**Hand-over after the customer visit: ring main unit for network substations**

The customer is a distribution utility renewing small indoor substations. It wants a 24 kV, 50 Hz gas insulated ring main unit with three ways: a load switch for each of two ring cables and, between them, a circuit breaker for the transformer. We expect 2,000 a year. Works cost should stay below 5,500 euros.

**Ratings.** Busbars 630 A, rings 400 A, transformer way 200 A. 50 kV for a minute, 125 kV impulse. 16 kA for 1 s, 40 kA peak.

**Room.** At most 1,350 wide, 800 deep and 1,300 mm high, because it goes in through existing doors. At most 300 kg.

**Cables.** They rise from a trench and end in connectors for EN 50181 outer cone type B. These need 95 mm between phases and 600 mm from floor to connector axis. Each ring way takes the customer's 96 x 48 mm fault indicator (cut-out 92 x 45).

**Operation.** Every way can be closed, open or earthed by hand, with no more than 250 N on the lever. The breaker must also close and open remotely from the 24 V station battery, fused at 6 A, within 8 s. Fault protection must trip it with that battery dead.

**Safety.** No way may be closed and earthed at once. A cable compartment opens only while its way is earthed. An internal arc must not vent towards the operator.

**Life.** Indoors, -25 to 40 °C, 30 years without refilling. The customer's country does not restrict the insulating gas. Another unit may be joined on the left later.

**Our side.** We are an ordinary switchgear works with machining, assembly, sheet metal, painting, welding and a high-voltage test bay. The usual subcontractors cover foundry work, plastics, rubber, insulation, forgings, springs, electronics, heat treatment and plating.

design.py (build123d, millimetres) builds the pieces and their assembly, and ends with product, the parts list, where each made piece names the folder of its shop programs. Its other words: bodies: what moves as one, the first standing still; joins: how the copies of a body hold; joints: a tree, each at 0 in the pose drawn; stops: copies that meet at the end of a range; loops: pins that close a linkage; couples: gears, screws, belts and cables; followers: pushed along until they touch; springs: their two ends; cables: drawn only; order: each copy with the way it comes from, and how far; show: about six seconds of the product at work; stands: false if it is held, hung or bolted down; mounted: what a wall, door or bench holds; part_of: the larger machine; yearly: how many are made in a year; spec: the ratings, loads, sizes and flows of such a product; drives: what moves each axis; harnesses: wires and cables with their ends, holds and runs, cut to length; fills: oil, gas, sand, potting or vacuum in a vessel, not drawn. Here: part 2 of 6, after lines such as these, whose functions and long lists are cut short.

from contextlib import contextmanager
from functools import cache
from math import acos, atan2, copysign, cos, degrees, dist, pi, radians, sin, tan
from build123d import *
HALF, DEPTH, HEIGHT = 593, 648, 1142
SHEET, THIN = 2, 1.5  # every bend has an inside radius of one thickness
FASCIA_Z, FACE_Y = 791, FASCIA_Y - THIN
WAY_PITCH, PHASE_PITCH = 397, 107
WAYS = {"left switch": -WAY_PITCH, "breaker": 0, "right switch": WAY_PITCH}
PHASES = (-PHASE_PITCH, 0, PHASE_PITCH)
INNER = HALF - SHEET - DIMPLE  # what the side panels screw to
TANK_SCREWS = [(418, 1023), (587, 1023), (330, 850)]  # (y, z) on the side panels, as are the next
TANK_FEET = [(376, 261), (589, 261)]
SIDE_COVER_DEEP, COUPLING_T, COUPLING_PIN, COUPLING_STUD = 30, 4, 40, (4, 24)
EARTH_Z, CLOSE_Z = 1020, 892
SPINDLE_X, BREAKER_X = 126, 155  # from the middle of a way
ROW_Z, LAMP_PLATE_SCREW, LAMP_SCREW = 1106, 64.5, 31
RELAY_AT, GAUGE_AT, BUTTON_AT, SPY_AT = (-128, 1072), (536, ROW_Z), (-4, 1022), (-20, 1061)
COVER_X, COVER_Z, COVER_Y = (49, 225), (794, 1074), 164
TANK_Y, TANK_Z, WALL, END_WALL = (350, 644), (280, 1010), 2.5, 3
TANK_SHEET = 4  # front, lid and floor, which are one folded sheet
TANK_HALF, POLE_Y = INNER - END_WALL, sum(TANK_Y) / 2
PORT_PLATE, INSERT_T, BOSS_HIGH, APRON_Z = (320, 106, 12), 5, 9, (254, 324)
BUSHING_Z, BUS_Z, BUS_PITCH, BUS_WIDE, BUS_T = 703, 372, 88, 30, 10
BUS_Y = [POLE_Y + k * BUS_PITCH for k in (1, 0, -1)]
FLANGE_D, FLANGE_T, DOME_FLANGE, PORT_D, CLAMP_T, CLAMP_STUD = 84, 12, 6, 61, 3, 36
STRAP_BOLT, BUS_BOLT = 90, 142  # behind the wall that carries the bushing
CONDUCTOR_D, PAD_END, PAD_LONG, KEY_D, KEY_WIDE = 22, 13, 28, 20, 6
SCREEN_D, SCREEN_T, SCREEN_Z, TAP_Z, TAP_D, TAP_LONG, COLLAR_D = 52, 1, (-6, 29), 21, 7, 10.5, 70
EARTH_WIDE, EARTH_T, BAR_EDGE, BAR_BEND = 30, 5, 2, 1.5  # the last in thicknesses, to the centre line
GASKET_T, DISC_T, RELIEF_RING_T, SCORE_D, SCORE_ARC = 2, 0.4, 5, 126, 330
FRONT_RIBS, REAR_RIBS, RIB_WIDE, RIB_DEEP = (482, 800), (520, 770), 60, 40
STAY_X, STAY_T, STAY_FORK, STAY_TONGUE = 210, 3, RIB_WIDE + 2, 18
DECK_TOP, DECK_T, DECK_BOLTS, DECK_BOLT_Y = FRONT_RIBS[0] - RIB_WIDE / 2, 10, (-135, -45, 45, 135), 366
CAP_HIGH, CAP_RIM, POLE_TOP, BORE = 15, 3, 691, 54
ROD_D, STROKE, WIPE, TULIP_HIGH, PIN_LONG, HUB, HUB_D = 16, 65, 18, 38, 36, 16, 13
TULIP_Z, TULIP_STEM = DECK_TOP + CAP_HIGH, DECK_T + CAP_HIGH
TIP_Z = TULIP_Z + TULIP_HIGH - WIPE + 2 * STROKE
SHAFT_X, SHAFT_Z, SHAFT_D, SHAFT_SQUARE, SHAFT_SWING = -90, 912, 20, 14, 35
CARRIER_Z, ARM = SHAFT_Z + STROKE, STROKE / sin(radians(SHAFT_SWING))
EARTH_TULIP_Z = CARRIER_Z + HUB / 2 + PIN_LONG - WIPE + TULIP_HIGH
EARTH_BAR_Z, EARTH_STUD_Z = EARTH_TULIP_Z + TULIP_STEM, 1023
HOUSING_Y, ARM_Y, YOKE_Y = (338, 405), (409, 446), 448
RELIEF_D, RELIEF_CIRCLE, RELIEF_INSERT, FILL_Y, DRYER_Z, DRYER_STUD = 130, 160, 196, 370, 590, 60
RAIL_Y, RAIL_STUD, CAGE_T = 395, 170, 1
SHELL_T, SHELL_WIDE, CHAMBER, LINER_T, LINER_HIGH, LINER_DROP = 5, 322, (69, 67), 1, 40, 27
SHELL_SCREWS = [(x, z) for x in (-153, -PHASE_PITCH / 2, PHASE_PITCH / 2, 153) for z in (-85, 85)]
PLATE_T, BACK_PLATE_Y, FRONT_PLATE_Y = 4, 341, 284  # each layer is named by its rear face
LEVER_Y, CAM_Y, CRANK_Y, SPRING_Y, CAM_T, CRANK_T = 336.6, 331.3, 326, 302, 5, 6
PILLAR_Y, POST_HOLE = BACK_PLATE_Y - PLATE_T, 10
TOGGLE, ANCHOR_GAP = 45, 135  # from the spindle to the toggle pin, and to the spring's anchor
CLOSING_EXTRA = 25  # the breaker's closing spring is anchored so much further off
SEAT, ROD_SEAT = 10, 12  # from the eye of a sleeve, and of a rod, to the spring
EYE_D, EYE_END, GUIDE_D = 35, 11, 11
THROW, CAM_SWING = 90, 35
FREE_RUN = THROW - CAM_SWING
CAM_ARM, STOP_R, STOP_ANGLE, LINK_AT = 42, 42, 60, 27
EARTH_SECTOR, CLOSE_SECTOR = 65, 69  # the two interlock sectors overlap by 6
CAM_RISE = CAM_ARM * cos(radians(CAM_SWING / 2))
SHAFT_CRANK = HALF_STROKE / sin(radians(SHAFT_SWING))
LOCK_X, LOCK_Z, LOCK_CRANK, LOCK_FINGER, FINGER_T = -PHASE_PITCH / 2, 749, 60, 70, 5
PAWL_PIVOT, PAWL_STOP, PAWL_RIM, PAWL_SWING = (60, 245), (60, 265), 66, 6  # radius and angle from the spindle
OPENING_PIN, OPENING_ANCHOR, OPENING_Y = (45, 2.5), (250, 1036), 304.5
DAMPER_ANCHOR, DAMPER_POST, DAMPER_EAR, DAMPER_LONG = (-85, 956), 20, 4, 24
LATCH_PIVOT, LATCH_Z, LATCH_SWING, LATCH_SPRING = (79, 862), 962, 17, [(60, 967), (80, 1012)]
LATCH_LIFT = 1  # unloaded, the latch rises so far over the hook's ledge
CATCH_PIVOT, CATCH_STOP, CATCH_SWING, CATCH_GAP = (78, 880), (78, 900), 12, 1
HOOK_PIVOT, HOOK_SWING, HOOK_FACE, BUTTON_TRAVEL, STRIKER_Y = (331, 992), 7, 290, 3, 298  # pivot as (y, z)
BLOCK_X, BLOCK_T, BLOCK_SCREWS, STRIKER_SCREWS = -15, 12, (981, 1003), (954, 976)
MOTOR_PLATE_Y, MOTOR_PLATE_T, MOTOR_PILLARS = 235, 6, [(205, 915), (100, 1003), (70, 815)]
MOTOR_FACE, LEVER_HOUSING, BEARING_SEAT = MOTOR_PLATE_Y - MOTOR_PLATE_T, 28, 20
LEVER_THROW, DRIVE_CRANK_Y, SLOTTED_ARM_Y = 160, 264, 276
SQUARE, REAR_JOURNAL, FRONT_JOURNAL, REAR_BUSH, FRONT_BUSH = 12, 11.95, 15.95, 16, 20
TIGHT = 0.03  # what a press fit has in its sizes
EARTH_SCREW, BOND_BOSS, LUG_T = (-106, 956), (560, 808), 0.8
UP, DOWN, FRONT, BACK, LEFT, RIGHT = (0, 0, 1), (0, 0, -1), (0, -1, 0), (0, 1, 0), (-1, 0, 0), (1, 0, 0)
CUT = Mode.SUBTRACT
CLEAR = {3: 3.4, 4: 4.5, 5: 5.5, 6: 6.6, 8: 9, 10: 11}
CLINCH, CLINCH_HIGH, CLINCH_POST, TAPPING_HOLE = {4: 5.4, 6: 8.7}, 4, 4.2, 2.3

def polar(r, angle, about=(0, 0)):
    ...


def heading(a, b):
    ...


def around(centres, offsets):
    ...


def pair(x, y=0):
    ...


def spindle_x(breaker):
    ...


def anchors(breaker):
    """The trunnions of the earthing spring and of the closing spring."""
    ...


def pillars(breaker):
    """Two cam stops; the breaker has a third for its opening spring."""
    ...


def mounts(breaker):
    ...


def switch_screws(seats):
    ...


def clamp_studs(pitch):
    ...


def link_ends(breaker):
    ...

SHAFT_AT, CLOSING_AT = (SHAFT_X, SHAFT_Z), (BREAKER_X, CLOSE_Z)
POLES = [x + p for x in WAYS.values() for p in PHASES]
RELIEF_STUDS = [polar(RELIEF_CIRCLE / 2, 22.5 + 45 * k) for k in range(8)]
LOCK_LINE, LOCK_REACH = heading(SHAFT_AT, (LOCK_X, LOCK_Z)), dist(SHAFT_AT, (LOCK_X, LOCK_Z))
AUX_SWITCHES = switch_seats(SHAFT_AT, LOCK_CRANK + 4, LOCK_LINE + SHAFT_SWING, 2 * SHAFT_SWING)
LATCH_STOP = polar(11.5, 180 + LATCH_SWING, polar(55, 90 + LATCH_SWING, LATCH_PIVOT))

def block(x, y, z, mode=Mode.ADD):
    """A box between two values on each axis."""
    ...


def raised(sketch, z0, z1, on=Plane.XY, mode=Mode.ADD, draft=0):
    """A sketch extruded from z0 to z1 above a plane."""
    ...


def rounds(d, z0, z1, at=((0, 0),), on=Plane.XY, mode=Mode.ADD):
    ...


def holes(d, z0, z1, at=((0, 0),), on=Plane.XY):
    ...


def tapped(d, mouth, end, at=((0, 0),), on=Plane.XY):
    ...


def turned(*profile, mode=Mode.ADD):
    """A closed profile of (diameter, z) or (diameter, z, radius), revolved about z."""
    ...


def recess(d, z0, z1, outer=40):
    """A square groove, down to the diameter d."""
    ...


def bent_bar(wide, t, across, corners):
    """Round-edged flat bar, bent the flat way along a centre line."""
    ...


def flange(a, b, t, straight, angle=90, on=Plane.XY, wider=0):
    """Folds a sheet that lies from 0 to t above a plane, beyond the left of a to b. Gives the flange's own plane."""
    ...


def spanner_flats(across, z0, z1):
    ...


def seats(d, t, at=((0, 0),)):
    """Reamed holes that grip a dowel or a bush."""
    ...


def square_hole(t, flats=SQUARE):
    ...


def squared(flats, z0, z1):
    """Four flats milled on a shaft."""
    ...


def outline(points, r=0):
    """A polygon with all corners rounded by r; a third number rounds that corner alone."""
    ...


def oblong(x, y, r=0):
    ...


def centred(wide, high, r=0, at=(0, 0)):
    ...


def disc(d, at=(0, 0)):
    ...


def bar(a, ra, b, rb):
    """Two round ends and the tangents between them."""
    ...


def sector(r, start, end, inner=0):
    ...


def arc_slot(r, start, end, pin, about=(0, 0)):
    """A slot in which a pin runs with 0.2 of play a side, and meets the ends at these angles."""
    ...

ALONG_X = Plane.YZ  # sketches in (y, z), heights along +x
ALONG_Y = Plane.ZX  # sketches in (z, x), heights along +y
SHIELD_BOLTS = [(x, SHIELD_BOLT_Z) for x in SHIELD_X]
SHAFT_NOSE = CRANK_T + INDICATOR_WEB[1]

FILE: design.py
@cache
def make_tank_stay():
    """Ties a front stiffener to the rear wall. Its fork lies round the rear stiffener, and its two tongues are welded from outside."""
    web, wall, tip = TANK_Y[0] + TANK_SHEET + RIB_DEEP, TANK_Y[1] - WALL, TANK_Y[1] + 3
    drop, root = sum(abs(a - b) for a, b in zip(FRONT_RIBS, REAR_RIBS)) / 2, wall - RIB_DEEP - 1
    inner, outer = STAY_FORK / 2, STAY_FORK / 2 + STAY_TONGUE
    tine = [(root, inner, 3), (tip, inner, 2), (tip, outer, 2), (wall, outer), (wall, outer + 6), (root - 25, outer + 6, 30)]
    with BuildPart() as p:
        raised(outline(tine + [(web, s * RIB_WIDE / 2 - drop) for s in (1, -1)] + [(y, -z, *r) for y, z, *r in tine[::-1]]), 0, STAY_T)
    return p.part


@cache
def make_port_plate():
    """Welded flush into the shell, so that three O-rings seal on a face that stays flat."""
    with BuildPart() as p:
        raised(centred(*PORT_PLATE), -INSERT_T, 0)
        holes(PORT_D, -INSERT_T, 0, [(x, 0) for x in PHASES])
    return p.part


@cache
def make_relief_flange():
    with BuildPart() as p:
        rounds(RELIEF_INSERT, -INSERT_T, 0)
        holes(RELIEF_D, -INSERT_T, 0)
    return p.part


@cache
def make_weld_boss():
    """Tapped through; the wall behind it stays whole."""
    with BuildPart() as p:
        turned((6, 0), (28, 0), (28, 4), (20, BOSS_HIGH), (6, BOSS_HIGH))
    return p.part


@cache
def make_tank_apron():
    with BuildPart() as p:
        raised(oblong((5 - TANK_HALF, TANK_HALF - 5), APRON_Z), 0, WALL)
        holes(CLINCH[6], 0, WALL, SHIELD_BOLTS)
    return p.part


def end_wall(foot_hole):
    y0, y1 = TANK_Y[0] - 4, TANK_Y[1] + 1.5
    with BuildPart() as p:
        raised(outline([(y0, 245), (y1, 245), (y1, 1034), (y0, 1034), (y0, 862), (318, 862), (318, 838), (y0, 838)], 3), 0, END_WALL)
        holes(CLINCH[6], 0, END_WALL, TANK_SCREWS)
        holes(foot_hole, 0, END_WALL, TANK_FEET)
        holes(12, 0, END_WALL, [(480, 1023)])  # for a lifting shackle
    return p.part


@cache
def make_left_end_wall():
    with BuildPart() as p:
        add(end_wall(CLEAR[8]))
        holes(PORT_D, 0, END_WALL, [(y, BUS_Z) for y in BUS_Y])
    return p.part


@cache
def make_right_end_wall():
    return end_wall(CLINCH[6])


DECK_NUTS = [x + u for x in WAYS.values() for u in DECK_BOLTS]


@cache
def make_tank_stiffener():
    """A channel, toes on the wall. The holes take the decks' nuts, or vent it."""
    t, half, web = WALL, TANK_HALF - 5, RIB_WIDE / 2 - 2 * WALL
    with BuildPart() as p:
        raised(centred(2 * half, 2 * web), 0, t)
        for s in (-1, 1):
            flange((-s * half, s * web), (s * half, s * web), t, RIB_DEEP - 2 * t)
        holes(CLINCH[6], -RIB_WIDE, 0, [(TANK_Y[0] + TANK_SHEET + RIB_DEEP - DECK_BOLT_Y, x) for x in DECK_NUTS], ALONG_Y)
    return p.part


SHAFT_SEALS = (27, 40)  # from the housing's nose
HOUSING_LONG, HOUSING_NECK = HOUSING_Y[1] - HOUSING_Y[0], TANK_Y[0] + TANK_SHEET - HOUSING_Y[0]
FILL_THREAD, FILL_GLAND = (12, 20, 6), (17, 20, 18.5)  # size, mouth and end


@cache
def make_seal_housing():
    """A bush at each end, and two O-rings in series between them."""
    long, neck, bore = HOUSING_LONG, HOUSING_NECK, SHAFT_D + 0.2
    outside = [(35, 0), (36, 0.5), (36, neck), (49, neck), (49, neck + 3), (36, neck + 3), (36, long - 3), (30, long)]
    inside = [(23.8, long), (23, long - 1), (23, long - 15), (bore, long - 15), (bore, 15), (23, 15), (23, 1), (23.8, 0)]
    with BuildPart() as p:
        turned(*outside, *inside)
        for z in SHAFT_SEALS:
            holes(24.8, z - 2, z + 2)
    return p.part


@cache
def make_fill_boss():
    """The valve's shoulder seats on its face, and squeezes an O-ring in the counterbore."""
    with BuildPart() as p:
        turned((6, -TANK_SHEET), (16, -TANK_SHEET), (16, 0), (24, 0), (24, 19), (22, 20), (6, 20))
        tapped(*FILL_THREAD)
        holes(*FILL_GLAND)
    return p.part


CAPILLARY_Z, CAPILLARY_Y, PIPE_D, PIPE_WALL, PIPE_BEND = 1052, 300, 6, 1, 18
GAUGE_PIPE = [(0, 0, 0), (0, 0, ROW_Z - CAPILLARY_Z), (0, CAPILLARY_Y - FILL_Y, ROW_Z - CAPILLARY_Z)]


def bent_tube(d, wall, corners, radius):
    with BuildPart() as p:
        with BuildLine():
            FilletPolyline(*corners, radius=radius)
        with BuildSketch(Plane(corners[0])):
            Circle(d / 2)
            Circle(d / 2 - wall, mode=CUT)
        sweep()
    return p.part


@cache
def make_gauge_pipe():
    return bent_tube(PIPE_D, PIPE_WALL, GAUGE_PIPE, PIPE_BEND)


def relief_ring(t, bore):
    with BuildPart() as p:
        rounds(RELIEF_CIRCLE + 20, 0, t)
        holes(CLEAR[6], 0, t, RELIEF_STUDS)
        if bore:
            holes(bore, 0, t)
    return p.part


@cache
def make_relief_gasket():
    return relief_ring(GASKET_T, RELIEF_D)


@cache
def make_bursting_disc():
    """The foil tears along its score at about 1.8 bar, and stays on the hinge that is left."""
    with BuildPart() as p:
        add(relief_ring(DISC_T, 0))
        raised(sector(SCORE_D / 2 + 0.1, 0, SCORE_ARC, SCORE_D / 2 - 0.1), DISC_T - 0.3, DISC_T, mode=CUT)
    return p.part


@cache
def make_relief_ring():
    return relief_ring(RELIEF_RING_T, RELIEF_D)


@cache
def make_desiccant_cage():
    t = CAGE_T
    with BuildPart() as p:
        raised(centred(90, 100), 0, t)
        for s in (-1, 1):
            leg = flange((s * 45, s * 50), (s * 45, -s * 50), t, 17, -90)
            flange((0, 17), (100, 17), t, 22, on=leg)
            flange((-s * 43, s * 50), (s * 43, s * 50), t, 17, -90)
        holes(12, 0, t, [(x, y) for x in (-26, 0, 26) for y in (-30, 0, 30)])
        holes(CLEAR[6], -20, -19, pair(DRYER_STUD))
    return p.part


def clamp_plate(pitch):
    """Holds three flanges on their O-rings; austenitic, so that it makes no magnetic ring."""
    with BuildPart() as p:
        raised(centred(2 * pitch + 92, 92, 8), 0, CLAMP_T)
        holes(COLLAR_D + 0.5, 0, CLAMP_T, pair(pitch) + [(0, 0)])
        holes(CLEAR[6], 0, CLAMP_T, clamp_studs(pitch))
    return p.part


SENSOR_BOLTS = pair(PHASE_PITCH / 2, -18)


@cache
def make_clamp_plate():
    with BuildPart() as p:
        add(clamp_plate(PHASE_PITCH))
        holes(CLINCH[6], 0, CLAMP_T, SENSOR_BOLTS)
    return p.part


@cache
def make_extension_clamp_plate():
    return clamp_plate(BUS_PITCH)


def flange_groove():
    turned((69, 0), (77.4, 0), (77.2, 2.3), (69.2, 2.3), mode=CUT)


CONE_FOOT, CONE_TIP, SOCKET_D, SOCKET_DEEP = 72, 162, 14, 42
CABLE_KEYS = (-62, 104)  # grooves that lock the conductor in its resin
SCREEN_HOLES, SCREEN_HOLE = [(0, 3), (0, 20)], 8
TAP_PLACE = Pos(0, COLLAR_D / 2, TAP_Z) * Rot(-90, 0, 0)


@cache
def make_cable_bushing():
    """EN 50181 outer cone B: 46 to 56 over 90, collar 70."""
    with BuildPart() as p:
        turned((0, -70), (36, -70, 3), (60, -20), (60, 0), (FLANGE_D, 0), (FLANGE_D, FLANGE_T - 1), (FLANGE_D - 2, FLANGE_T),
               (COLLAR_D, FLANGE_T), (COLLAR_D, CONE_FOOT - 1), (COLLAR_D - 2, CONE_FOOT), (56, CONE_FOOT), (46, CONE_TIP, 1.5), (0, CONE_TIP))
        flange_groove()
        add(keyed_rod(CONE_TIP, STRAP_BOLT, CABLE_KEYS), mode=CUT)
        add(make_screen_ring(), mode=CUT)
        holes(TAP_D, COLLAR_D / 2 - TAP_LONG, COLLAR_D, [(TAP_Z, 0)], ALONG_Y)
    return p.part


@cache
def make_screen_ring():
    """Shields the port's edge, and with the conductor makes the 9 pF that feed a voltage indicator. Resin keys into its holes."""
    with BuildPart() as p:
        rounds(SCREEN_D, *SCREEN_Z)
        holes(SCREEN_D - 2 * SCREEN_T, *SCREEN_Z)
        holes(TAP_D, 0, SCREEN_D, [(TAP_Z, 0)], ALONG_Y)
        holes(SCREEN_HOLE, -SCREEN_D, SCREEN_D, SCREEN_HOLES, ALONG_X)
    return p.part


def keyed_rod(top, bolt, keys=()):
    end = -bolt - PAD_END
    with BuildPart() as p:
        turned((0, end), (CONDUCTOR_D, end, 3), (CONDUCTOR_D, top), (0, top))
        for z in keys:
            recess(KEY_D, z, z + KEY_WIDE)
    return p.part


def conductor(rod, top, bolt):
    """A copper core: the socket of cone B in its outer end, and its inner end milled to a tapped pad."""
    r, end = CONDUCTOR_D / 2, -bolt - PAD_END
    with BuildPart() as p:
        add(rod)
        holes(SOCKET_D, top - SOCKET_DEEP, top)
        block((-r, r), (0, r), (end, end + PAD_LONG), CUT)
        holes(10, -r, 0, [(-bolt, 0)], ALONG_Y)
    return p.part


@cache
def make_bushing_conductor():
    return conductor(keyed_rod(CONE_TIP, STRAP_BOLT, CABLE_KEYS), CONE_TIP, STRAP_BOLT)


CONE_MOUTH, CONE_FLOOR, EXTENSION_NOSE = 28, -36, -122
INNER_CONE = [(48, CONE_MOUTH), (32, CONE_FLOOR)]
ELECTRODE_D, ELECTRODE_Z, ELECTRODE_R = 38, (-105, CONE_FLOOR - 7), 5


@cache
def make_extension_bushing():
    """An inner cone, 64 deep, for the coupler to the next unit."""
    with BuildPart() as p:
        turned((0, EXTENSION_NOSE), (40, EXTENSION_NOSE, 3), (60, ELECTRODE_Z[0], 10), (60, 0), (FLANGE_D, 0), (FLANGE_D, FLANGE_T, 1),
               (COLLAR_D, FLANGE_T), (COLLAR_D, CONE_MOUTH, 1), *INNER_CONE, (0, CONE_FLOOR))
        flange_groove()
        add(electrode_rod(), mode=CUT)
    return p.part


def electrode_rod():
    """The round-edged head walls the socket, screens the corner of the cone's floor, and locks the rod in its resin."""
    with BuildPart() as p:
        add(keyed_rod(CONE_FLOOR, BUS_BOLT))
        turned((0, ELECTRODE_Z[0]), *((ELECTRODE_D, z, ELECTRODE_R) for z in ELECTRODE_Z), (0, ELECTRODE_Z[1]))
    return p.part


@cache
def make_extension_conductor():
    return conductor(electrode_rod(), CONE_FLOOR, BUS_BOLT)


PLUG_TOP, PLUG_WALL, PLUG_SQUEEZE = HALF + SIDE_COVER_DEEP - SHEET - INNER, 5, 1.2


@cache
def make_extension_plug():
    """Fills the cone while no unit is coupled; the side cover presses it home."""
    with BuildPart() as p:
        turned((0, CONE_FLOOR), *((d + PLUG_SQUEEZE, z) for d, z in INNER_CONE[::-1]), (60, CONE_MOUTH), (59, PLUG_TOP, 1), (0, PLUG_TOP))
        add(make_plug_core(), mode=CUT)
    return p.part


@cache
def make_plug_core():
    """Wedges the rubber against the cone, and leaves no air in the field."""
    with BuildPart() as p:
        turned((0, CONE_FLOOR + PLUG_WALL), (23, CONE_FLOOR + PLUG_WALL, 4), (39, PLUG_TOP), (0, PLUG_TOP))
    return p.part


DOME_ROOF, DOME_LEAD = EARTH_TULIP_Z - TANK_Z[1], 1.5


@cache
def make_earthing_cover():
    """The clear dome through which the earthed contact is seen."""
    roof, top = DOME_ROOF, EARTH_BAR_Z - TANK_Z[1]
    with BuildPart() as p:
        turned((61.4, 0), (FLANGE_D, 0), (FLANGE_D - 0.1, DOME_FLANGE - 0.5), (FLANGE_D - 1, DOME_FLANGE), (69.2, DOME_FLANGE, 0.5),
               (66, roof + 3.8, 7), (30.4, roof + 3.8, 1.5), (29.6, top), (22.5, top), (22, roof + DOME_LEAD), (23.4, roof), (58.6, roof, 3.2))
        flange_groove()
    return p.part


EARTH_LEG, EARTH_TERMINAL = TANK_HALF - EARTH_T / 2, POLES[-1] + 46
EARTH_BAR = [(POLES[0] - 16, 0, EARTH_T / 2), (EARTH_LEG, 0, EARTH_T / 2), (EARTH_LEG, 0, EARTH_STUD_Z - EARTH_BAR_Z - 10)]


@cache
def make_earth_bar():
    with BuildPart() as p:
        bent_bar(EARTH_WIDE, EARTH_T, BACK, EARTH_BAR)
        holes(CLEAR[10], 0, EARTH_T, [(x, 0) for x in POLES])
        holes(13, 0, EARTH_T, [(EARTH_TERMINAL, 0)])  # main earth terminal, for a lug M12
        holes(CLEAR[8], TANK_HALF - EARTH_T, TANK_HALF, [(0, EARTH_STUD_Z - EARTH_BAR_Z)], ALONG_X)
    return p.part


# ================================================================ poles and bars
BUS_JOINT_X, BUS_EDGE = BUS_BOLT - INNER, 3
BUS_ENDS, BUS_HOLES = (BUS_JOINT_X - 14, POLES[-1] + 16), [BUS_JOINT_X] + POLES[1:]


@cache
def make_busbar():
    with BuildPart() as p:
        raised(oblong((-BUS_WIDE / 2, BUS_WIDE / 2), (0, BUS_T), BUS_EDGE), *BUS_ENDS, ALONG_X)
        holes(CLEAR[10], 0, BUS_T, [(x, 0) for x in BUS_HOLES])
    return p.part


RISER_HIGH, STRAP_T = DECK_TOP - DECK_T - BUS_Z - BUS_T, 6
RISER_T = 10
RISER_KNEE = {STRAP_T: 22, RISER_T: 31}  # from the bolt to the upright, by the thickness
LONG_RISER = ((POLES[1], POLE_Y + BUS_PITCH), (POLES[0], POLE_Y))  # on the rear bar; under the first pole
POST_THREAD, POST_STUD, POST_FLATS = (10, 0, 20), 20, (22, 28, 40)  # flats: across, from, to


def riser_line(reach, t):
    return [(0, y, t / 2) for y in (-11, RISER_KNEE[t])] + [(0, y, RISER_HIGH - t / 2) for y in (RISER_KNEE[t], reach + 15)]


def riser(reach, t):
    with BuildPart() as p:
        bent_bar(BUS_WIDE, t, RIGHT, riser_line(reach, t))
        holes(CLEAR[10], 0, RISER_HIGH, [(0, 0), (0, reach)])
    return p.part


@cache
def make_riser():
    """Feeds a pole, and holds an outer bar against the force of a short circuit."""
    return riser(BUS_PITCH, RISER_T)


@cache
def make_long_riser():
    """The first pole stands over the extension bushings, and reaches its bar aslant."""
    return riser(dist(*LONG_RISER), STRAP_T)


@cache
def make_riser_post():
    """Screws into the fixed contact, and clamps it on the deck."""
    h, tip = RISER_HIGH, RISER_HIGH + POST_STUD
    with BuildPart() as p:
        turned((0, 0), (25, 0, 1), (25, h, 1), (10, h), (10, tip - 1), (8, tip), (0, tip))
        recess(7.8, h, h + 3)
        tapped(*POST_THREAD)
        spanner_flats(*POST_FLATS)
    return p.part


@cache
def make_pole_deck():
    with BuildPart() as p:
        raised(oblong((-150, 150), (TANK_Y[0] + TANK_SHEET + 1.5 - POLE_Y, 43), 8), 0, DECK_T)
        holes(22.2, 0, DECK_T, [(x, 0) for x in PHASES])
        holes(CLEAR[6], 0, DECK_T, [(x, DECK_BOLT_Y - POLE_Y) for x in DECK_BOLTS])
        for x, _ in pair(PHASE_PITCH / 2):  # slots that lengthen the creepage between phases
            raised(bar((x, -70), 6, (x, 22), 6), 0, DECK_T, mode=CUT)
    return p.part


TULIP_SEAL, TULIP_THREAD, TULIP_FLOOR, TULIP_COLLAR = -6, (10, -TULIP_STEM, -3), 7, 5
TULIP_BORE, SLIT, SLIT_ROOT = ROD_D - 0.08, 1, 9
CLIP_GROOVE, CLIP_WIDE, CLIP_T, CLIP_Z = 22.4, 4, 0.7, TULIP_HIGH - 6


@cache
def make_tulip_contact():
    """The fixed contact of every pole, and every earthing contact. The pin spreads its six fingers against a spring clip: 35 N each."""
    h, stem = TULIP_HIGH, -TULIP_STEM
    with BuildPart() as p:
        turned((0, stem), (21, stem), (21.9, stem + 1), (21.9, 0), (29.5, 0), (29.5, TULIP_COLLAR - 0.5), (28.5, TULIP_COLLAR), (24, TULIP_COLLAR),
               (24, h, 2), (19, h), (TULIP_BORE, h - 3), (TULIP_BORE, h - 10), (19, h - 10), (19, TULIP_FLOOR), (15, TULIP_FLOOR), (0, TULIP_FLOOR - 2.7))
        tapped(*TULIP_THREAD)
        recess(17.2, TULIP_SEAL - 2, TULIP_SEAL + 2)
        recess(CLIP_GROOVE, CLIP_Z - CLIP_WIDE / 2 - 0.1, CLIP_Z + CLIP_WIDE / 2 + 0.1)
        for k in range(3):
            raised(Rot(0, 0, 60 * k) * centred(30, SLIT), SLIT_ROOT, h, mode=CUT)
    return p.part


@cache
def make_pole_cap():
    """Closes a pole at either end: rim, spigot, and a hub threaded M24 x 1.5."""
    with BuildPart() as p:
        turned((24, 0), (60, 0), (60, CAP_RIM), (BORE - 0.1, CAP_RIM), (BORE - 0.35, CAP_HIGH), (48.4, CAP_HIGH), (48, CAP_RIM, 1),
               (31, CAP_RIM, 1), (30.6, CAP_HIGH), (24, CAP_HIGH))
    return p.part


POLE_LONG, TUBE_D, VENT_D, VENT_Z = POLE_TOP - DECK_TOP - 2 * CAP_RIM, 60, 24, 34


@cache
def make_puffer_tube():
    with BuildPart() as p:
        turned((BORE, 0), (TUBE_D, 0), (TUBE_D, POLE_LONG), (BORE, POLE_LONG))
        holes(VENT_D, -TUBE_D, TUBE_D, [(VENT_Z, 0)], ALONG_Y)
    return p.part


GATE_FLAT = BORE / 2 - 0.8


@cache
def make_puffer_piston():
    """Gas that it squeezes on the way up leaves through six holes and the nozzle, along the contact's tip."""
    with BuildPart() as p:
        turned((HUB_D + 0.1, 4), (HUB_D + 0.2, 0), (16, 0), (16.2, 4, 0.5), (26.8, 4, 0.5), (27.6, -34), (31.6, -34), (33, 4, 1), (BORE - 0.4, 4),
               (BORE - 0.65, HUB), (49, HUB), (48.6, 7, 1), (16.2, 7, 0.5), (16, HUB), (HUB_D + 0.35, HUB))
        holes(4, 4, 7, [polar(10.8, 60 * k) for k in range(6)])
        raised(oblong((GATE_FLAT, BORE), (-8, 8)), 4, HUB, mode=CUT, draft=-0.6)  # keeps the gate's scar off the tube
    return p.part


HEAD_GROOVES, BAND_D, BAND_WIDE, HEAD_STEP, ROD_SEAL = (6.5, 21.5), 18.4, 12.5, BUSHING_Z - POLE_TOP, -9


@cache
def make_pole_head():
    """Guides and seals the rod, and passes the current to it through two louvred contact bands."""
    bore = ROD_D + 0.2
    with BuildPart() as p:
        turned((bore, 1 - CAP_HIGH), (bore + 1, -CAP_HIGH), (22, -CAP_HIGH), (24, 1 - CAP_HIGH), (24, 0), (30.5, 0), (31.5, 0.5), (31.5, HEAD_STEP),
               (27.9, HEAD_STEP), (27.9, 30, 3), (bore, 30))
        recess(21.8, -3, 0)
        holes(19.4, ROD_SEAL - 1.4, ROD_SEAL + 1.4)
        for z in HEAD_GROOVES:
            holes(BAND_D, z - BAND_WIDE / 2 - 0.1, z + BAND_WIDE / 2 + 0.1)
    return p.part


STRAP_LONG = POLE_Y - TANK_Y[0] - STRAP_BOLT


@cache
def make_pole_strap():
    with BuildPart() as p:
        raised(bar((0, 0), 23, (0, -STRAP_LONG), 14), 0, STRAP_T)
        holes(28, 0, STRAP_T)
        holes(CLEAR[10], 0, STRAP_T, [(0, -STRAP_LONG)])
    return p.part


ROD_TOP = CARRIER_Z - HUB / 2
SWITCH_ROD, ARC_TIP = ROD_TOP - TIP_Z - PIN_LONG - HUB, 12
BREAKER_ROD, ROD_THREAD, ROD_VENT, TIP_SEAT = ROD_TOP - TIP_Z - ARC_TIP, 17, (6, -85), (12, 6)
ROD_BORE, ROD_LEAD, PIN_THREAD, PIN_RELIEF, PIN_FLATS = 8, (14.8, 2), 15, 3, (14, 2, 10)


def rod_blank(long, reversible=False):
    """With a lead-in for the pole head's seal and contact bands, at each end that can be fitted upwards."""
    d, lead = ROD_LEAD
    foot = [(ROD_D, lead - long), (d, -long)] if reversible else [(ROD_D, -long)]
    turned((0, 0), (d, 0), (ROD_D, -lead), *foot, (0, -long))


@cache
def make_switch_rod():
    with BuildPart() as p:
        rod_blank(SWITCH_ROD, reversible=True)
        tapped(10, 0, -ROD_THREAD)
        tapped(10, -SWITCH_ROD, ROD_THREAD - SWITCH_ROD)
    return p.part


@cache
def make_breaker_rod():
    """A tube: hot gas leaves the chamber through its bore and the cross hole."""
    with BuildPart() as p:
        rod_blank(BREAKER_ROD)
        holes(ROD_BORE, -BREAKER_ROD, 0)
        tapped(10, 0, -ROD_THREAD)
        holes(TIP_SEAT[0], -BREAKER_ROD, TIP_SEAT[1] - BREAKER_ROD)
        holes(ROD_VENT[0], -ROD_D, ROD_D, [(ROD_VENT[1], 0)], ALONG_Y)
    return p.part


@cache
def make_arcing_tip():
    with BuildPart() as p:
        turned((ROD_BORE, 0), (ROD_D, 0, 3), (ROD_D, ARC_TIP), (11.9, ARC_TIP), (11.9, ARC_TIP + 5.5), (ROD_BORE, ARC_TIP + 5.5))
    return p.part


@cache
def make_contact_pin():
    """Its shank passes through carrier or piston and is screwed hard onto the rod's end, copper on copper, with thread locker."""
    tip = -HUB - PIN_THREAD
    with BuildPart() as p:
        turned((0, tip), (8, tip), (10, tip + 1), (10, -HUB), (HUB_D, -HUB), (HUB_D, 0), (ROD_D, 0), (ROD_D, PIN_LONG, 5), (0, PIN_LONG))
        recess(7.8, -HUB - PIN_RELIEF, -HUB)
        spanner_flats(*PIN_FLATS)
    return p.part


def tub(wide, long, deep, r):
    with BuildPart() as p:
        raised(centred(wide, long), 0, deep, draft=0.6)
        fillet(p.edges() - p.edges().group_by(Axis.Z)[0], r)
    return p.part


CORD_X, CORD_LONG = [x + s * (CHAMBER[0] / 2 + 6) for x in PHASES for s in (-1, 1)], POLE_LONG - 10


def chamber_hull():
    return tub(CHAMBER[0] + 2 * SHELL_T, POLE_LONG, CHAMBER[1] / 2 + SHELL_T, 1.5 + SHELL_T)


@cache
def make_breaker_shell():
    """One half of the three square arc chambers. Its tongues lie in the other half's grooves, and a cord seals each joint."""
    t, wide, deep, end = SHELL_T, CHAMBER[0], CHAMBER[1] / 2, POLE_LONG / 2 - 6
    ledges = [s * LINER_DROP + u for s in (-1, 1) for u, _ in pair(LINER_HIGH / 2 + 1.1)]
    with BuildPart() as p:
        raised(centred(SHELL_WIDE, POLE_LONG, 4), 0, t)
        for at in [(x, y) for x, _ in pair(PHASE_PITCH / 2) for y in (-102, -68, 0, 68, 102)]:
            raised(centred(PHASE_PITCH - wide - t, 2, 0, at), t, 13, draft=1)
        with Locations(*((x, 0) for x in PHASES)):
            add(chamber_hull())
            add(tub(wide, POLE_LONG - 2 * t, deep, 1.5), mode=CUT)
        for at in [(x, y) for x in PHASES for y in ledges]:
            raised(centred(40, 2, 0, at), deep, deep - 2, draft=3)
        for x, _ in around([(x, 0) for x in PHASES], pair(wide / 2 + 2.2)):
            raised(oblong((x - 0.85, x + 0.85), (0.3, end)), 0, -1.3, draft=10)
            raised(oblong((x - 0.95, x + 0.95), (-end - 0.3, 0)), 0, 1.5, mode=CUT, draft=10)
        for x in CORD_X:
            raised(centred(2.6, CORD_LONG + 0.4, 0, (x, 0)), 0, 0.8, mode=CUT, draft=5)
        holes(BORE - 0.1, -POLE_LONG, POLE_LONG, [(0, x) for x in PHASES], ALONG_Y)
        holes(CLEAR[5], 0, t, SHELL_SCREWS)
    return p.part


LINER_X = CHAMBER[0] / 2 - 0.4


@cache
def make_chamber_shield():
    """Covers the shells' joint beside the arc; two make a square between the ledges."""
    t, web, half = LINER_T, CHAMBER[1] / 2 - 0.05 - 2 * LINER_T, LINER_HIGH / 2
    with BuildPart() as p:
        raised(centred(2 * web, LINER_HIGH), 0, t)
        for s in (-1, 1):
            flange((s * web, s * half), (s * web, -s * half), t, LINER_X - 0.05 - 2 * t)
    return p.part


COIL_BASE_Z, COIL_BASE_T, COIL_HIGH, SHUNT_T = TULIP_Z + TULIP_COLLAR, 3, 31, 2


@cache
def make_coil_base():
    with BuildPart() as p:
        raised(centred(56, 50, 12), 0, COIL_BASE_T)
        holes(24.1, 0, COIL_BASE_T)
    return p.part


@cache
def make_coil_core():
    with BuildPart() as p:
        turned((27, 0), (30.8, 0), (30.8, COIL_HIGH - 3), (27, COIL_HIGH - 3))
    return p.part


@cache
def make_core_sheath():
    with BuildPart() as p:
        turned((31, 0), (36.5, 0), (36.5, COIL_HIGH), (27, COIL_HIGH), (27, COIL_HIGH - 3), (31, COIL_HIGH - 3))
    return p.part


@cache
def make_arc_coil():
    """Eight turns of strip between track and base; it carries current only while the arc burns."""
    with BuildPart() as p:
        turned((37, 0), (48, 0), (48, COIL_HIGH), (37, COIL_HIGH))
    return p.part


@cache
def make_arc_track():
    with BuildPart() as p:
        turned((18, 0), (48, 0), (48, 2), (46, 3), (20, 3), (18, 2))
    return p.part


SHUNT_HIGH = COIL_HIGH + 10


@cache
def make_shunt_electrode():
    t, edge = SHUNT_T, [(26, -9), (26, 9), (10, 24, 8), (-10, 24, 8)]
    with BuildPart() as p:
        raised(outline(edge + [(-x, -y, *r) for x, y, *r in edge]), 0, t)
        for s in (-1, 1):
            flange((s * 26, s * 9), (s * 26, -s * 9), t, SHUNT_HIGH - t, -90)
        holes(28, 0, t)
    return p.part


YOKE_PIN, YOKE_PIN_LONG, YOKE_FACE, YOKE_DEEP = 14, 38, YOKE_Y - POLE_Y, 22
YOKE_X = (SHAFT_X + ARM * cos(radians(SHAFT_SWING)), SHAFT_X + ARM)


@cache
def make_contact_carrier():
    """Carries the three rods; the arm's pin runs in the slot of its yoke."""
    (x0, x1), face, r = YOKE_X, YOKE_FACE, YOKE_PIN / 2 + 0.25
    pockets = [oblong((s * 17, s * 90), (-10, 10), 5) for s in (-1, 1)]
    pockets += [outline([(-56, -15), (x0 - 22, -38), (x0 - 22, -15)], 2), outline([(78, -15), (x1 + 22, -38), (x1 + 22, -15)], 2)]
    with BuildPart() as p:
        for s in (-1, 1):
            raised(bar((PHASES[0], 0), 16, (PHASES[2], 0), 16), 0, s * HUB / 2, draft=1)
            raised(outline([(-72, -14), (x0 - 14, face + 1), (x1 + 14, face + 1), (92, -14)]), 0, s * HUB / 2, draft=1)
            raised(oblong((x0 - 17, x1 + 17), (face, face + 28), 4), 0, s * 15, draft=1)
            for pocket in pockets:
                raised(pocket, s * HUB / 2, s * 3, mode=CUT, draft=2)
            for x in PHASES:
                raised(disc(HUB_D + 0.2, (x, 0)), 0, s * HUB / 2, mode=CUT, draft=-0.6)
        raised(bar((0, x0 - 1), r, (0, x1 + 1), r), face, face + YOKE_DEEP, ALONG_Y, CUT, 0.5)
    return p.part


ARM_CROSS_PIN, ARM_LONG, ARM_HUB, ARM_SQUARE = 16, ARM_Y[1] - ARM_Y[0], 48, 20


def arm_moulding():
    with BuildPart() as p:
        raised(bar((0, 0), ARM_HUB / 2 + 1, (ARM, 0), 16), 0, 16, draft=1)
        turned((0, 16), (ARM_HUB, 16), (ARM_HUB - 1, ARM_LONG, 2), (0, ARM_LONG))
        for face, floor in ((0, 5), (16, 11)):
            raised(bar((40, 0), 13, (ARM - 26, 0), 9), face, floor, mode=CUT, draft=2)
        raised(centred(ARM_SQUARE, ARM_SQUARE, 3), 6, ARM_LONG, mode=CUT, draft=-0.6)
        raised(disc(YOKE_PIN + 0.1, (ARM, 0)), 0, 16, mode=CUT, draft=-0.6)
    return p.part


@cache
def make_shaft_arm():
    with BuildPart() as p:
        add(arm_moulding())
        holes(5, -ARM_HUB, ARM_HUB, [(ARM_LONG - ARM_CROSS_PIN, 0)], ALONG_Y)
    return p.part


@cache
def make_yoke_pin():
    with BuildPart() as p:
        rounds(YOKE_PIN, 0, YOKE_PIN_LONG)
    return p.part


JOURNAL_D, SHAFT_COLLAR, SHAFT_SHOULDER = SHAFT_D - 0.04, CRANK_Y - HOUSING_Y[1] - 0.2, CRANK_Y - ARM_Y[0]
SHAFT_ENDS, SHAFT_THREAD = (SHAFT_SHOULDER - 30, SHAFT_NOSE), (6, SHAFT_NOSE, SHAFT_NOSE - 18)


@cache
def make_main_shaft():
    """z runs from the crank's shoulder towards the operator. The indicator's bolt seats on the nose."""
    (rear, nose), groove = SHAFT_ENDS, CRANK_Y - HOUSING_Y[0] + 0.2
    with BuildPart() as p:
        turned((0, rear), (23, rear), (25, rear + 1), (25, SHAFT_COLLAR), (JOURNAL_D, SHAFT_COLLAR),
               (JOURNAL_D, -3), (18, 0), (18, nose - 3), (16, nose - 2), (10, nose - 2), (10, nose), (0, nose))
        recess(19, groove, groove + 1.3)
        recess(19.4, SHAFT_COLLAR, SHAFT_COLLAR + 2)  # run-out of the grinding wheel
        tapped(*SHAFT_THREAD)
        squared(SHAFT_SQUARE, 0, nose)
        squared(ARM_SQUARE, rear, SHAFT_SHOULDER)
        holes(5, -10, 10, [(SHAFT_SHOULDER - ARM_CROSS_PIN, 0)], ALONG_Y)
    return p.part


# ================================================================ mechanisms
def spindle_holes(breaker):
    return [(spindle_x(breaker), z) for z in (EARTH_Z, CLOSE_Z)]

def back_plate(breaker, edge):
    with BuildPart() as p:
        raised(outline(edge + [(-60, 990), (-118, 990), (-118, 872), (-131, 858), (-131, 830), (-115, 814)], 5), 0, PLATE_T)
        holes(36.2, 0, PLATE_T, [SHAFT_AT])  # sits on the nose of the seal housing
        seats(REAR_BUSH, PLATE_T, spindle_holes(breaker))
        holes(POST_HOLE, 0, PLATE_T, pillars(breaker) + anchors(breaker))
        holes(8, 0, PLATE_T, mounts(breaker))
        holes(4, 0, PLATE_T, [EARTH_SCREW])
        holes(CLEAR[6], 0, PLATE_T, [DAMPER_ANCHOR])
        holes(2, 0, PLATE_T, switch_screws(AUX_SWITCHES))
    return p.part


@cache
def make_switch_back_plate():
    return back_plate(False, [(90, 814), (130, 842), (181, 842), (181, 1069), (100, 1069), (-22, 1035)])


@cache
def make_breaker_back_plate():
    with BuildPart() as p:
        add(back_plate(True, [(150, 814), (212, 842), (246, 1004), (262, 1030), (262, 1048), (226, 1048), (195, 1069), (130, 1069), (-30, 1035)]))
        seats(5, PLATE_T, [LATCH_STOP, LATCH_SPRING[1], BUTTON_AT])
        holes(6, 0, PLATE_T, [LATCH_PIVOT])
        holes(CLEAR[4], 0, PLATE_T, [(BLOCK_X - BLOCK_T / 2, z) for z in BLOCK_SCREWS])
    return p.part


def front_plate(breaker, edge):
    x = spindle_x(breaker)
    with BuildPart() as p:
        raised(outline(edge, 5), 0, PLATE_T)
        raised(oblong((x - 125, x - 55), (920, 992), 10), 0, PLATE_T, mode=CUT)
        seats(FRONT_BUSH, PLATE_T, spindle_holes(breaker))
        holes(POST_HOLE, 0, PLATE_T, pillars(breaker) + anchors(breaker))
    return p.part


@cache
def make_switch_front_plate():
    return front_plate(False, [(-21, 880), (80, 843), (159, 843), (159, 915), (145, 956), (159, 997), (159, 1069), (80, 1069), (-21, 1032)])


@cache
def make_breaker_front_plate():
    edge = [(-17, 880), (60, 804), (84, 804), (188, 843), (217, 903), (217, 927), (180, 940), (180, 975), (240, 999), (262, 1028), (262, 1048), (218, 1048)]
    with BuildPart() as p:
        add(front_plate(True, edge + [(188, 1069), (109, 1069), (-14, 1034), (-14, 1010), (8, 1004), (8, 915), (-17, 904)]))
        holes(POST_HOLE, 0, PLATE_T, MOTOR_PILLARS)
        holes(6.3, 0, PLATE_T, [BUTTON_AT])
    return p.part


PILLAR_LONG, PILLAR_FOOT, SPIGOT = PILLAR_Y - FRONT_PLATE_Y, PILLAR_Y - SPRING_Y - EYE_D / 2 - 0.3, 3.5
JOURNAL_LONG, SLEEVE_EYE = PLATE_T + 0.2, 14


def post_threads(spigot):
    return (6, -spigot, 14), (6, PILLAR_LONG + spigot, PILLAR_LONG - 14)


def post(foot, shank, spigot, play=0):
    d, end = POST_HOLE - 0.1, PILLAR_LONG + spigot
    with BuildPart() as p:
        turned((0, -spigot), (d, -spigot), (d, play), (foot, play), (foot, PILLAR_FOOT), (shank, PILLAR_FOOT), (shank, PILLAR_LONG - play),
               (d, PILLAR_LONG - play), (d, end), (0, end))
        for mouth in post_threads(spigot):
            tapped(*mouth)
    return p.part


@cache
def make_pillar():
    """Spaces the plates; its foot stops a cam, or its shank anchors the opening spring."""
    return post(20, 14, SPIGOT)


@cache
def make_spring_trunnion():
    """Rocks in both plates with a spring's sleeve; its two screws keep the plates from spreading."""
    return post(18, SLEEVE_EYE + TIGHT, JOURNAL_LONG, 0.2)


SPINDLE_TAIL, SPINDLE_BODY, CHEEK_SQUARE = -15, CRANK_Y - FRONT_PLATE_Y - 1.7, 16
TANG, TANG_LONG = 8, 12  # the two flats that the operating lever takes
CHEEK_Y, TOGGLE_PIN = CRANK_Y - SPINDLE_BODY + CAM_T, 12


def spindle(end_y, tang=True):
    """z runs from the cam's face towards the operator: journal, square for the crank, body, square for the cheek, journal, tang or square."""
    tail, end = SPINDLE_TAIL, CRANK_Y - end_y
    with BuildPart() as p:
        turned((0, tail), (11, tail), (REAR_JOURNAL, tail + 0.5), (REAR_JOURNAL, 0), (FRONT_JOURNAL, 0), (FRONT_JOURNAL, CRANK_T), (20, CRANK_T),
               (20, SPINDLE_BODY), (FRONT_JOURNAL, SPINDLE_BODY), (FRONT_JOURNAL, end - 1), (14, end), (0, end))
        squared(SQUARE + TIGHT, 0, CRANK_T)
        squared(CHEEK_SQUARE + TIGHT, SPINDLE_BODY - CAM_T, SPINDLE_BODY)
        if tang:
            spanner_flats(TANG, end - TANG_LONG, end)
        else:
            squared(SQUARE + TIGHT, end - CAM_T, end)
    return p.part


SOCKET_OUT = 11  # a spindle's end stands so far out of its panel


@cache
def make_switch_spindle():
    return spindle(FACE_Y - SOCKET_OUT)


FEELER_FLAT = (6.5, CRANK_Y - MOTOR_FACE + 0.5, 6)  # from the axis, where it begins, its width


@cache
def make_breaker_earthing_spindle():
    """Only while the way is not earthed does its flat free the switch that lets the motor run."""
    floor, start, wide = FEELER_FLAT
    with BuildPart() as p:
        add(spindle(COVER_Y - SOCKET_OUT))
        block((floor, 10), (-10, 10), (start, start + wide), CUT)
    return p.part


@cache
def make_breaker_closing_spindle():
    return spindle(SLOTTED_ARM_Y - CAM_T, tang=False)


def toggle_crank(r, start, end, other, other_r):
    """Drawn open. Its sector turns into the hollow of the other crank, and so bars it."""
    pin = polar(TOGGLE, 180 + THROW / 2)
    with BuildPart() as p:
        raised(sector(r, start, end), 0, CRANK_T)
        raised(bar((0, 0), 17, pin, 12), 0, CRANK_T)
        holes(2 * other_r + 0.8, 0, CRANK_T, [(0, other)])
        seats(TOGGLE_PIN, CRANK_T, [pin])
        square_hole(CRANK_T)
    return p.part


@cache
def make_earthing_crank():
    return toggle_crank(EARTH_SECTOR, 246, 380, CLOSE_Z - EARTH_Z, CLOSE_SECTOR)


@cache
def make_closing_crank():
    return toggle_crank(CLOSE_SECTOR, 100, 200, EARTH_Z - CLOSE_Z, EARTH_SECTOR)


@cache
def make_crank_cheek():
    """Bears the toggle pin's front end."""
    pin = polar(TOGGLE, 180 + THROW / 2)
    with BuildPart() as p:
        raised(bar((0, 0), 16, pin, 9), 0, CAM_T)
        seats(TOGGLE_PIN, CAM_T, [pin])
        square_hole(CAM_T, CHEEK_SQUARE)
    return p.part


def cam(start, end, last):
    """Drawn in mid swing: arm to the floating lever, notch for the toggle pin, notch for the stop pillar."""
    with BuildPart() as p:
        raised(bar((0, 0), 18, (0, CAM_ARM), 9.5), 0, CAM_T)
        raised(sector(TOGGLE + 5, start, end), 0, CAM_T)
        raised(sector(STOP_R + 6, 255, last), 0, CAM_T)
        raised(arc_slot(TOGGLE, 180 - FREE_RUN / 2, 180 + FREE_RUN / 2, TOGGLE_PIN), 0, CAM_T, mode=CUT)
        raised(arc_slot(STOP_R, -STOP_ANGLE - CAM_SWING / 2, -STOP_ANGLE + CAM_SWING / 2, 20), 0, CAM_T, mode=CUT)
        holes(12, 0, CAM_T)
        seats(10, CAM_T, [(0, CAM_ARM)])
    return p.part


@cache
def make_cam():
    return cam(132, 228, 345)


@cache
def make_breaker_cam():
    """Its notch is open at the closing end, where the pawl stands."""
    pivot, stop, spring = (polar(r, a - CAM_SWING / 2) for r, a in (PAWL_PIVOT, PAWL_STOP, OPENING_PIN))
    with BuildPart() as p:
        add(cam(180, 256, 360))
        raised(sector(69, 219, 254, 40), 0, CAM_T)
        rounds(20, 0, CAM_T, [spring])
        seats(10, CAM_T, [pivot, spring])
        seats(5, CAM_T, [stop])
    return p.part


@cache
def make_spring_post():
    """The opening spring's hook lies in its neck."""
    d, neck = 10 + TIGHT, CAM_Y - OPENING_Y
    with BuildPart() as p:
        turned((0, 0), (d - 1, 0), (d, 0.5), (d, neck + 5.5), (0, neck + 5.5))
        recess(8, neck - 2.8, neck + 2.8)
    return p.part


@cache
def make_trip_pawl():
    """Drawn about the spindle, breaker open. Its nose is raked 16 degrees, so the pin throws it out unless the latch holds.
    After a trip its tail rides on the pin, until the spindle is turned back."""
    pivot, stop, strike = polar(*PAWL_PIVOT), polar(*PAWL_STOP), polar(TOGGLE, 180 + THROW / 2 - FREE_RUN)
    push, reach, way = heading(pivot, strike) + 16, dist(pivot, stop), heading(pivot, stop)
    touch = polar(6, push, strike)
    with BuildPart() as p:
        raised(sector(PAWL_RIM, 150, PAWL_PIVOT[1], 53), 0, CAM_T)
        raised(sector(56, 126, 161, 47), 0, CAM_T)
        raised(outline([polar(3.2, push - 90, touch), polar(13, push + 90, touch), polar(58, 155), polar(49, 155)]), 0, CAM_T)
        raised(bar(pivot, 9, stop, 9.5), 0, CAM_T)
        holes(10.1, 0, CAM_T, [pivot])
        raised(bar(polar(reach, way - PAWL_SWING + 0.3, pivot), 2.6, polar(reach, way - 0.3, pivot), 2.6), 0, CAM_T, mode=CUT)
    return p.part


@cache
def make_trip_latch():
    """Its pad holds the pawl in; its long arm rests on the hook."""
    pad = (BREAKER_X - PAWL_RIM - 6 - LATCH_PIVOT[0], CLOSE_Z - LATCH_PIVOT[1])
    low, end = LATCH_Z - LATCH_PIVOT[1], BUTTON_AT[0] - 6 - LATCH_PIVOT[0]
    spring, catch, stop = ((x - LATCH_PIVOT[0], z - LATCH_PIVOT[1]) for x, z in (LATCH_SPRING[0], CATCH_PIVOT, CATCH_STOP))
    with BuildPart() as p:
        raised(outline([(-9, 0), (6, 0), (6, low + 14), (end, low + 14), (end, low), (-9, low)], 2), 0, CAM_T)
        rounds(20, 0, CAM_T)
        rounds(12, 0, CAM_T, [pad])
        holes(10.1, 0, CAM_T)
        holes(6, 0, CAM_T, [catch])
        seats(5, CAM_T, [spring, stop])
    return p.part


@cache
def make_return_catch():
    """Falls in behind the toggle pin as the breaker closes, so that neither lever nor motor can ease the contacts open.
    It rides on the latch, and a trip swings it clear."""
    closed = polar(TOGGLE, 180 - THROW / 2, CLOSING_AT)
    lean, long = Rot(0, 0, heading(CATCH_PIVOT, closed)), dist(CATCH_PIVOT, closed) - TOGGLE_PIN / 2 - CATCH_GAP
    reach, way = dist(CATCH_PIVOT, CATCH_STOP), heading(CATCH_PIVOT, CATCH_STOP)
    with BuildPart() as p:
        raised(lean * outline([(0, -7), (long, -4, 0.5), (long, 7, 2), (0, 7)]), 0, CAM_T)
        raised(bar((0, 0), 9.5, polar(reach, way - CATCH_SWING / 2), 9), 0, CAM_T)
        holes(10.1, 0, CAM_T)
        raised(bar(polar(reach, way - CATCH_SWING + 0.3), 2.6, polar(reach, way - 0.3), 2.6), 0, CAM_T, mode=CUT)
    return p.part


@cache
def make_trip_hook():
    """x runs rearwards from its pivot. Button and striker draw its ledge from under the latch."""
    y, z = HOOK_PIVOT
    ledge, shank, face, peg = LATCH_Z - LATCH_LIFT - z, LEVER_Y - CAM_T - y, HOOK_FACE - y, BUTTON_AT[1] - z
    heel = PILLAR_Y - y - 13 * sin(radians(HOOK_SWING))
    edge = [(shank, -5), (shank, ledge), (3, ledge), (3, ledge - 2), (-2, ledge - 7), (-9, ledge - 7), (-9, -6), (-15, 0), (face, 0)]
    edge += [(face, peg + 8), (face + 8, peg + 8), (face + 8, peg + 2), (face + 14, peg + 2), (face + 14, peg - 2), (face + 8, peg - 2)]
    with BuildPart() as p:
        raised(outline(edge + [(face + 8, 13), (heel, 13), (heel, 0)]), -2, 2)
        rounds(11, -2, 2)
        holes(5.1, -2, 2)
    return p.part


BLOCK_THREAD, HOOK_SHANK = (4, PILLAR_Y, PILLAR_Y - 10), 8


@cache
def make_trip_block():
    """Stands on the back plate, and carries hook and striker."""
    with BuildPart() as p:
        raised(outline([(289, 947), (311, 947), (311, 976), (PILLAR_Y, 976), (PILLAR_Y, 1008), (311, 1008), (289, 984)], 1.5), -BLOCK_T, 0)
        seats(HOOK_SHANK, -BLOCK_T, [HOOK_PIVOT])
        holes(CLEAR[3], -BLOCK_T, 0, [(STRIKER_Y, z) for z in STRIKER_SCREWS])
        tapped(*BLOCK_THREAD, [(z, -BLOCK_T / 2) for z in BLOCK_SCREWS], ALONG_X)
    return p.part


HOOK_COLLAR = BUTTON_AT[0] - 2.1 - BLOCK_X


@cache
def make_hook_pin():
    z, d = HOOK_COLLAR, HOOK_SHANK + 0.01
    with BuildPart() as p:
        turned((0, -10), (d - 0.6, -10), (d, -9.4), (d, 0), (10, 0), (10, z), (5, z), (5, z + 6.5), (0, z + 6.5))
        recess(4, z + 4.2, z + 5)
    return p.part


@cache
def make_floating_lever():
    """Pinned to the closing cam, slotted on the earthing cam; the link takes their mean."""
    span = EARTH_Z - CLOSE_Z - 2 * CAM_RISE
    with BuildPart() as p:
        raised(bar((0, 0), 11, (0, span + 7), 11), 0, CAM_T)
        holes(10.1, 0, CAM_T, [(0, 0), (0, LINK_AT)])
        raised(bar((0, span - 2), 5.1, (0, span + 7), 5.1), 0, CAM_T, mode=CUT)
    return p.part


def link(breaker):
    long = dist(*link_ends(breaker))
    ends = [(0, 0), (long, 0)]
    with BuildPart() as p:
        raised(outline([(0, -7), (40, -12), (long - 40, -12), (long, -7), (long, 7), (long - 40, 8), (40, 8), (0, 7)]), 0, CAM_T)
        rounds(20, 0, CAM_T, ends)
        seats(10, CAM_T, ends)
    return p.part


@cache
def make_switch_link():
    return link(False)


@cache
def make_breaker_link():
    return link(True)


@cache
def make_shaft_crank():
    """Drawn open: the link's eye above, below it the pin that works door lock and auxiliary switches."""
    lock = polar(LOCK_CRANK, LOCK_LINE)
    with BuildPart() as p:
        raised(bar((0, 0), 17, (0, SHAFT_CRANK), 11), 0, CRANK_T)
        raised(bar((0, 0), 16, lock, 9), 0, CRANK_T)
        square_hole(CRANK_T, SHAFT_SQUARE + 0.05)
        holes(10.1, 0, CRANK_T, [(0, SHAFT_CRANK)])
        seats(8, CRANK_T, [lock])
    return p.part


SLEEVE_END, SLEEVE_BORE = 59, (7, 13)
ROD_EYE, ROD_STEP, ROD_TIP, ROD_FLAT = TOGGLE_PIN + 0.07, 29, 75, (SPRING_Y - CHEEK_Y - 0.3, 9.3)  # flat: from the axis, its end
EYE = [(0, -EYE_END), (EYE_D - 2, -EYE_END), (EYE_D, 1 - EYE_END)]


@cache
def make_spring_sleeve():
    with BuildPart() as p:
        turned(*EYE, (EYE_D, SEAT), (GUIDE_D, SEAT), (GUIDE_D, SLEEVE_END - 2), (GUIDE_D - 2, SLEEVE_END), (0, SLEEVE_END))
        holes(*SLEEVE_BORE, SLEEVE_END)
        holes(SLEEVE_EYE, -EYE_D, EYE_D, on=ALONG_X)
    return p.part


def spring_rod(extra, spring):
    """A spigot on the seat centres the inner spring's end coil."""
    outer, wire = COILS[spring][:2]
    step, tip, d, spigot = ROD_STEP + extra, ROD_TIP + extra, SLEEVE_BORE[0] - 0.06, outer - 2 * wire
    with BuildPart() as p:
        turned(*EYE, (EYE_D, ROD_SEAT), (spigot, ROD_SEAT), (spigot, ROD_SEAT + 6), (GUIDE_D, ROD_SEAT + 8), (GUIDE_D, step),
               (d, step), (d, tip - 0.5), (d - 1, tip), (0, tip))
        block((-EYE_D, -ROD_FLAT[0]), (-EYE_D, EYE_D), (-EYE_END, ROD_FLAT[1]), CUT)
        holes(ROD_EYE, -EYE_D, EYE_D, on=ALONG_X)
    return p.part


@cache
def make_spring_rod():
    return spring_rod(0, "Inner toggle spring")


@cache
def make_closing_spring_rod():
    return spring_rod(CLOSING_EXTRA, "Inner closing spring")
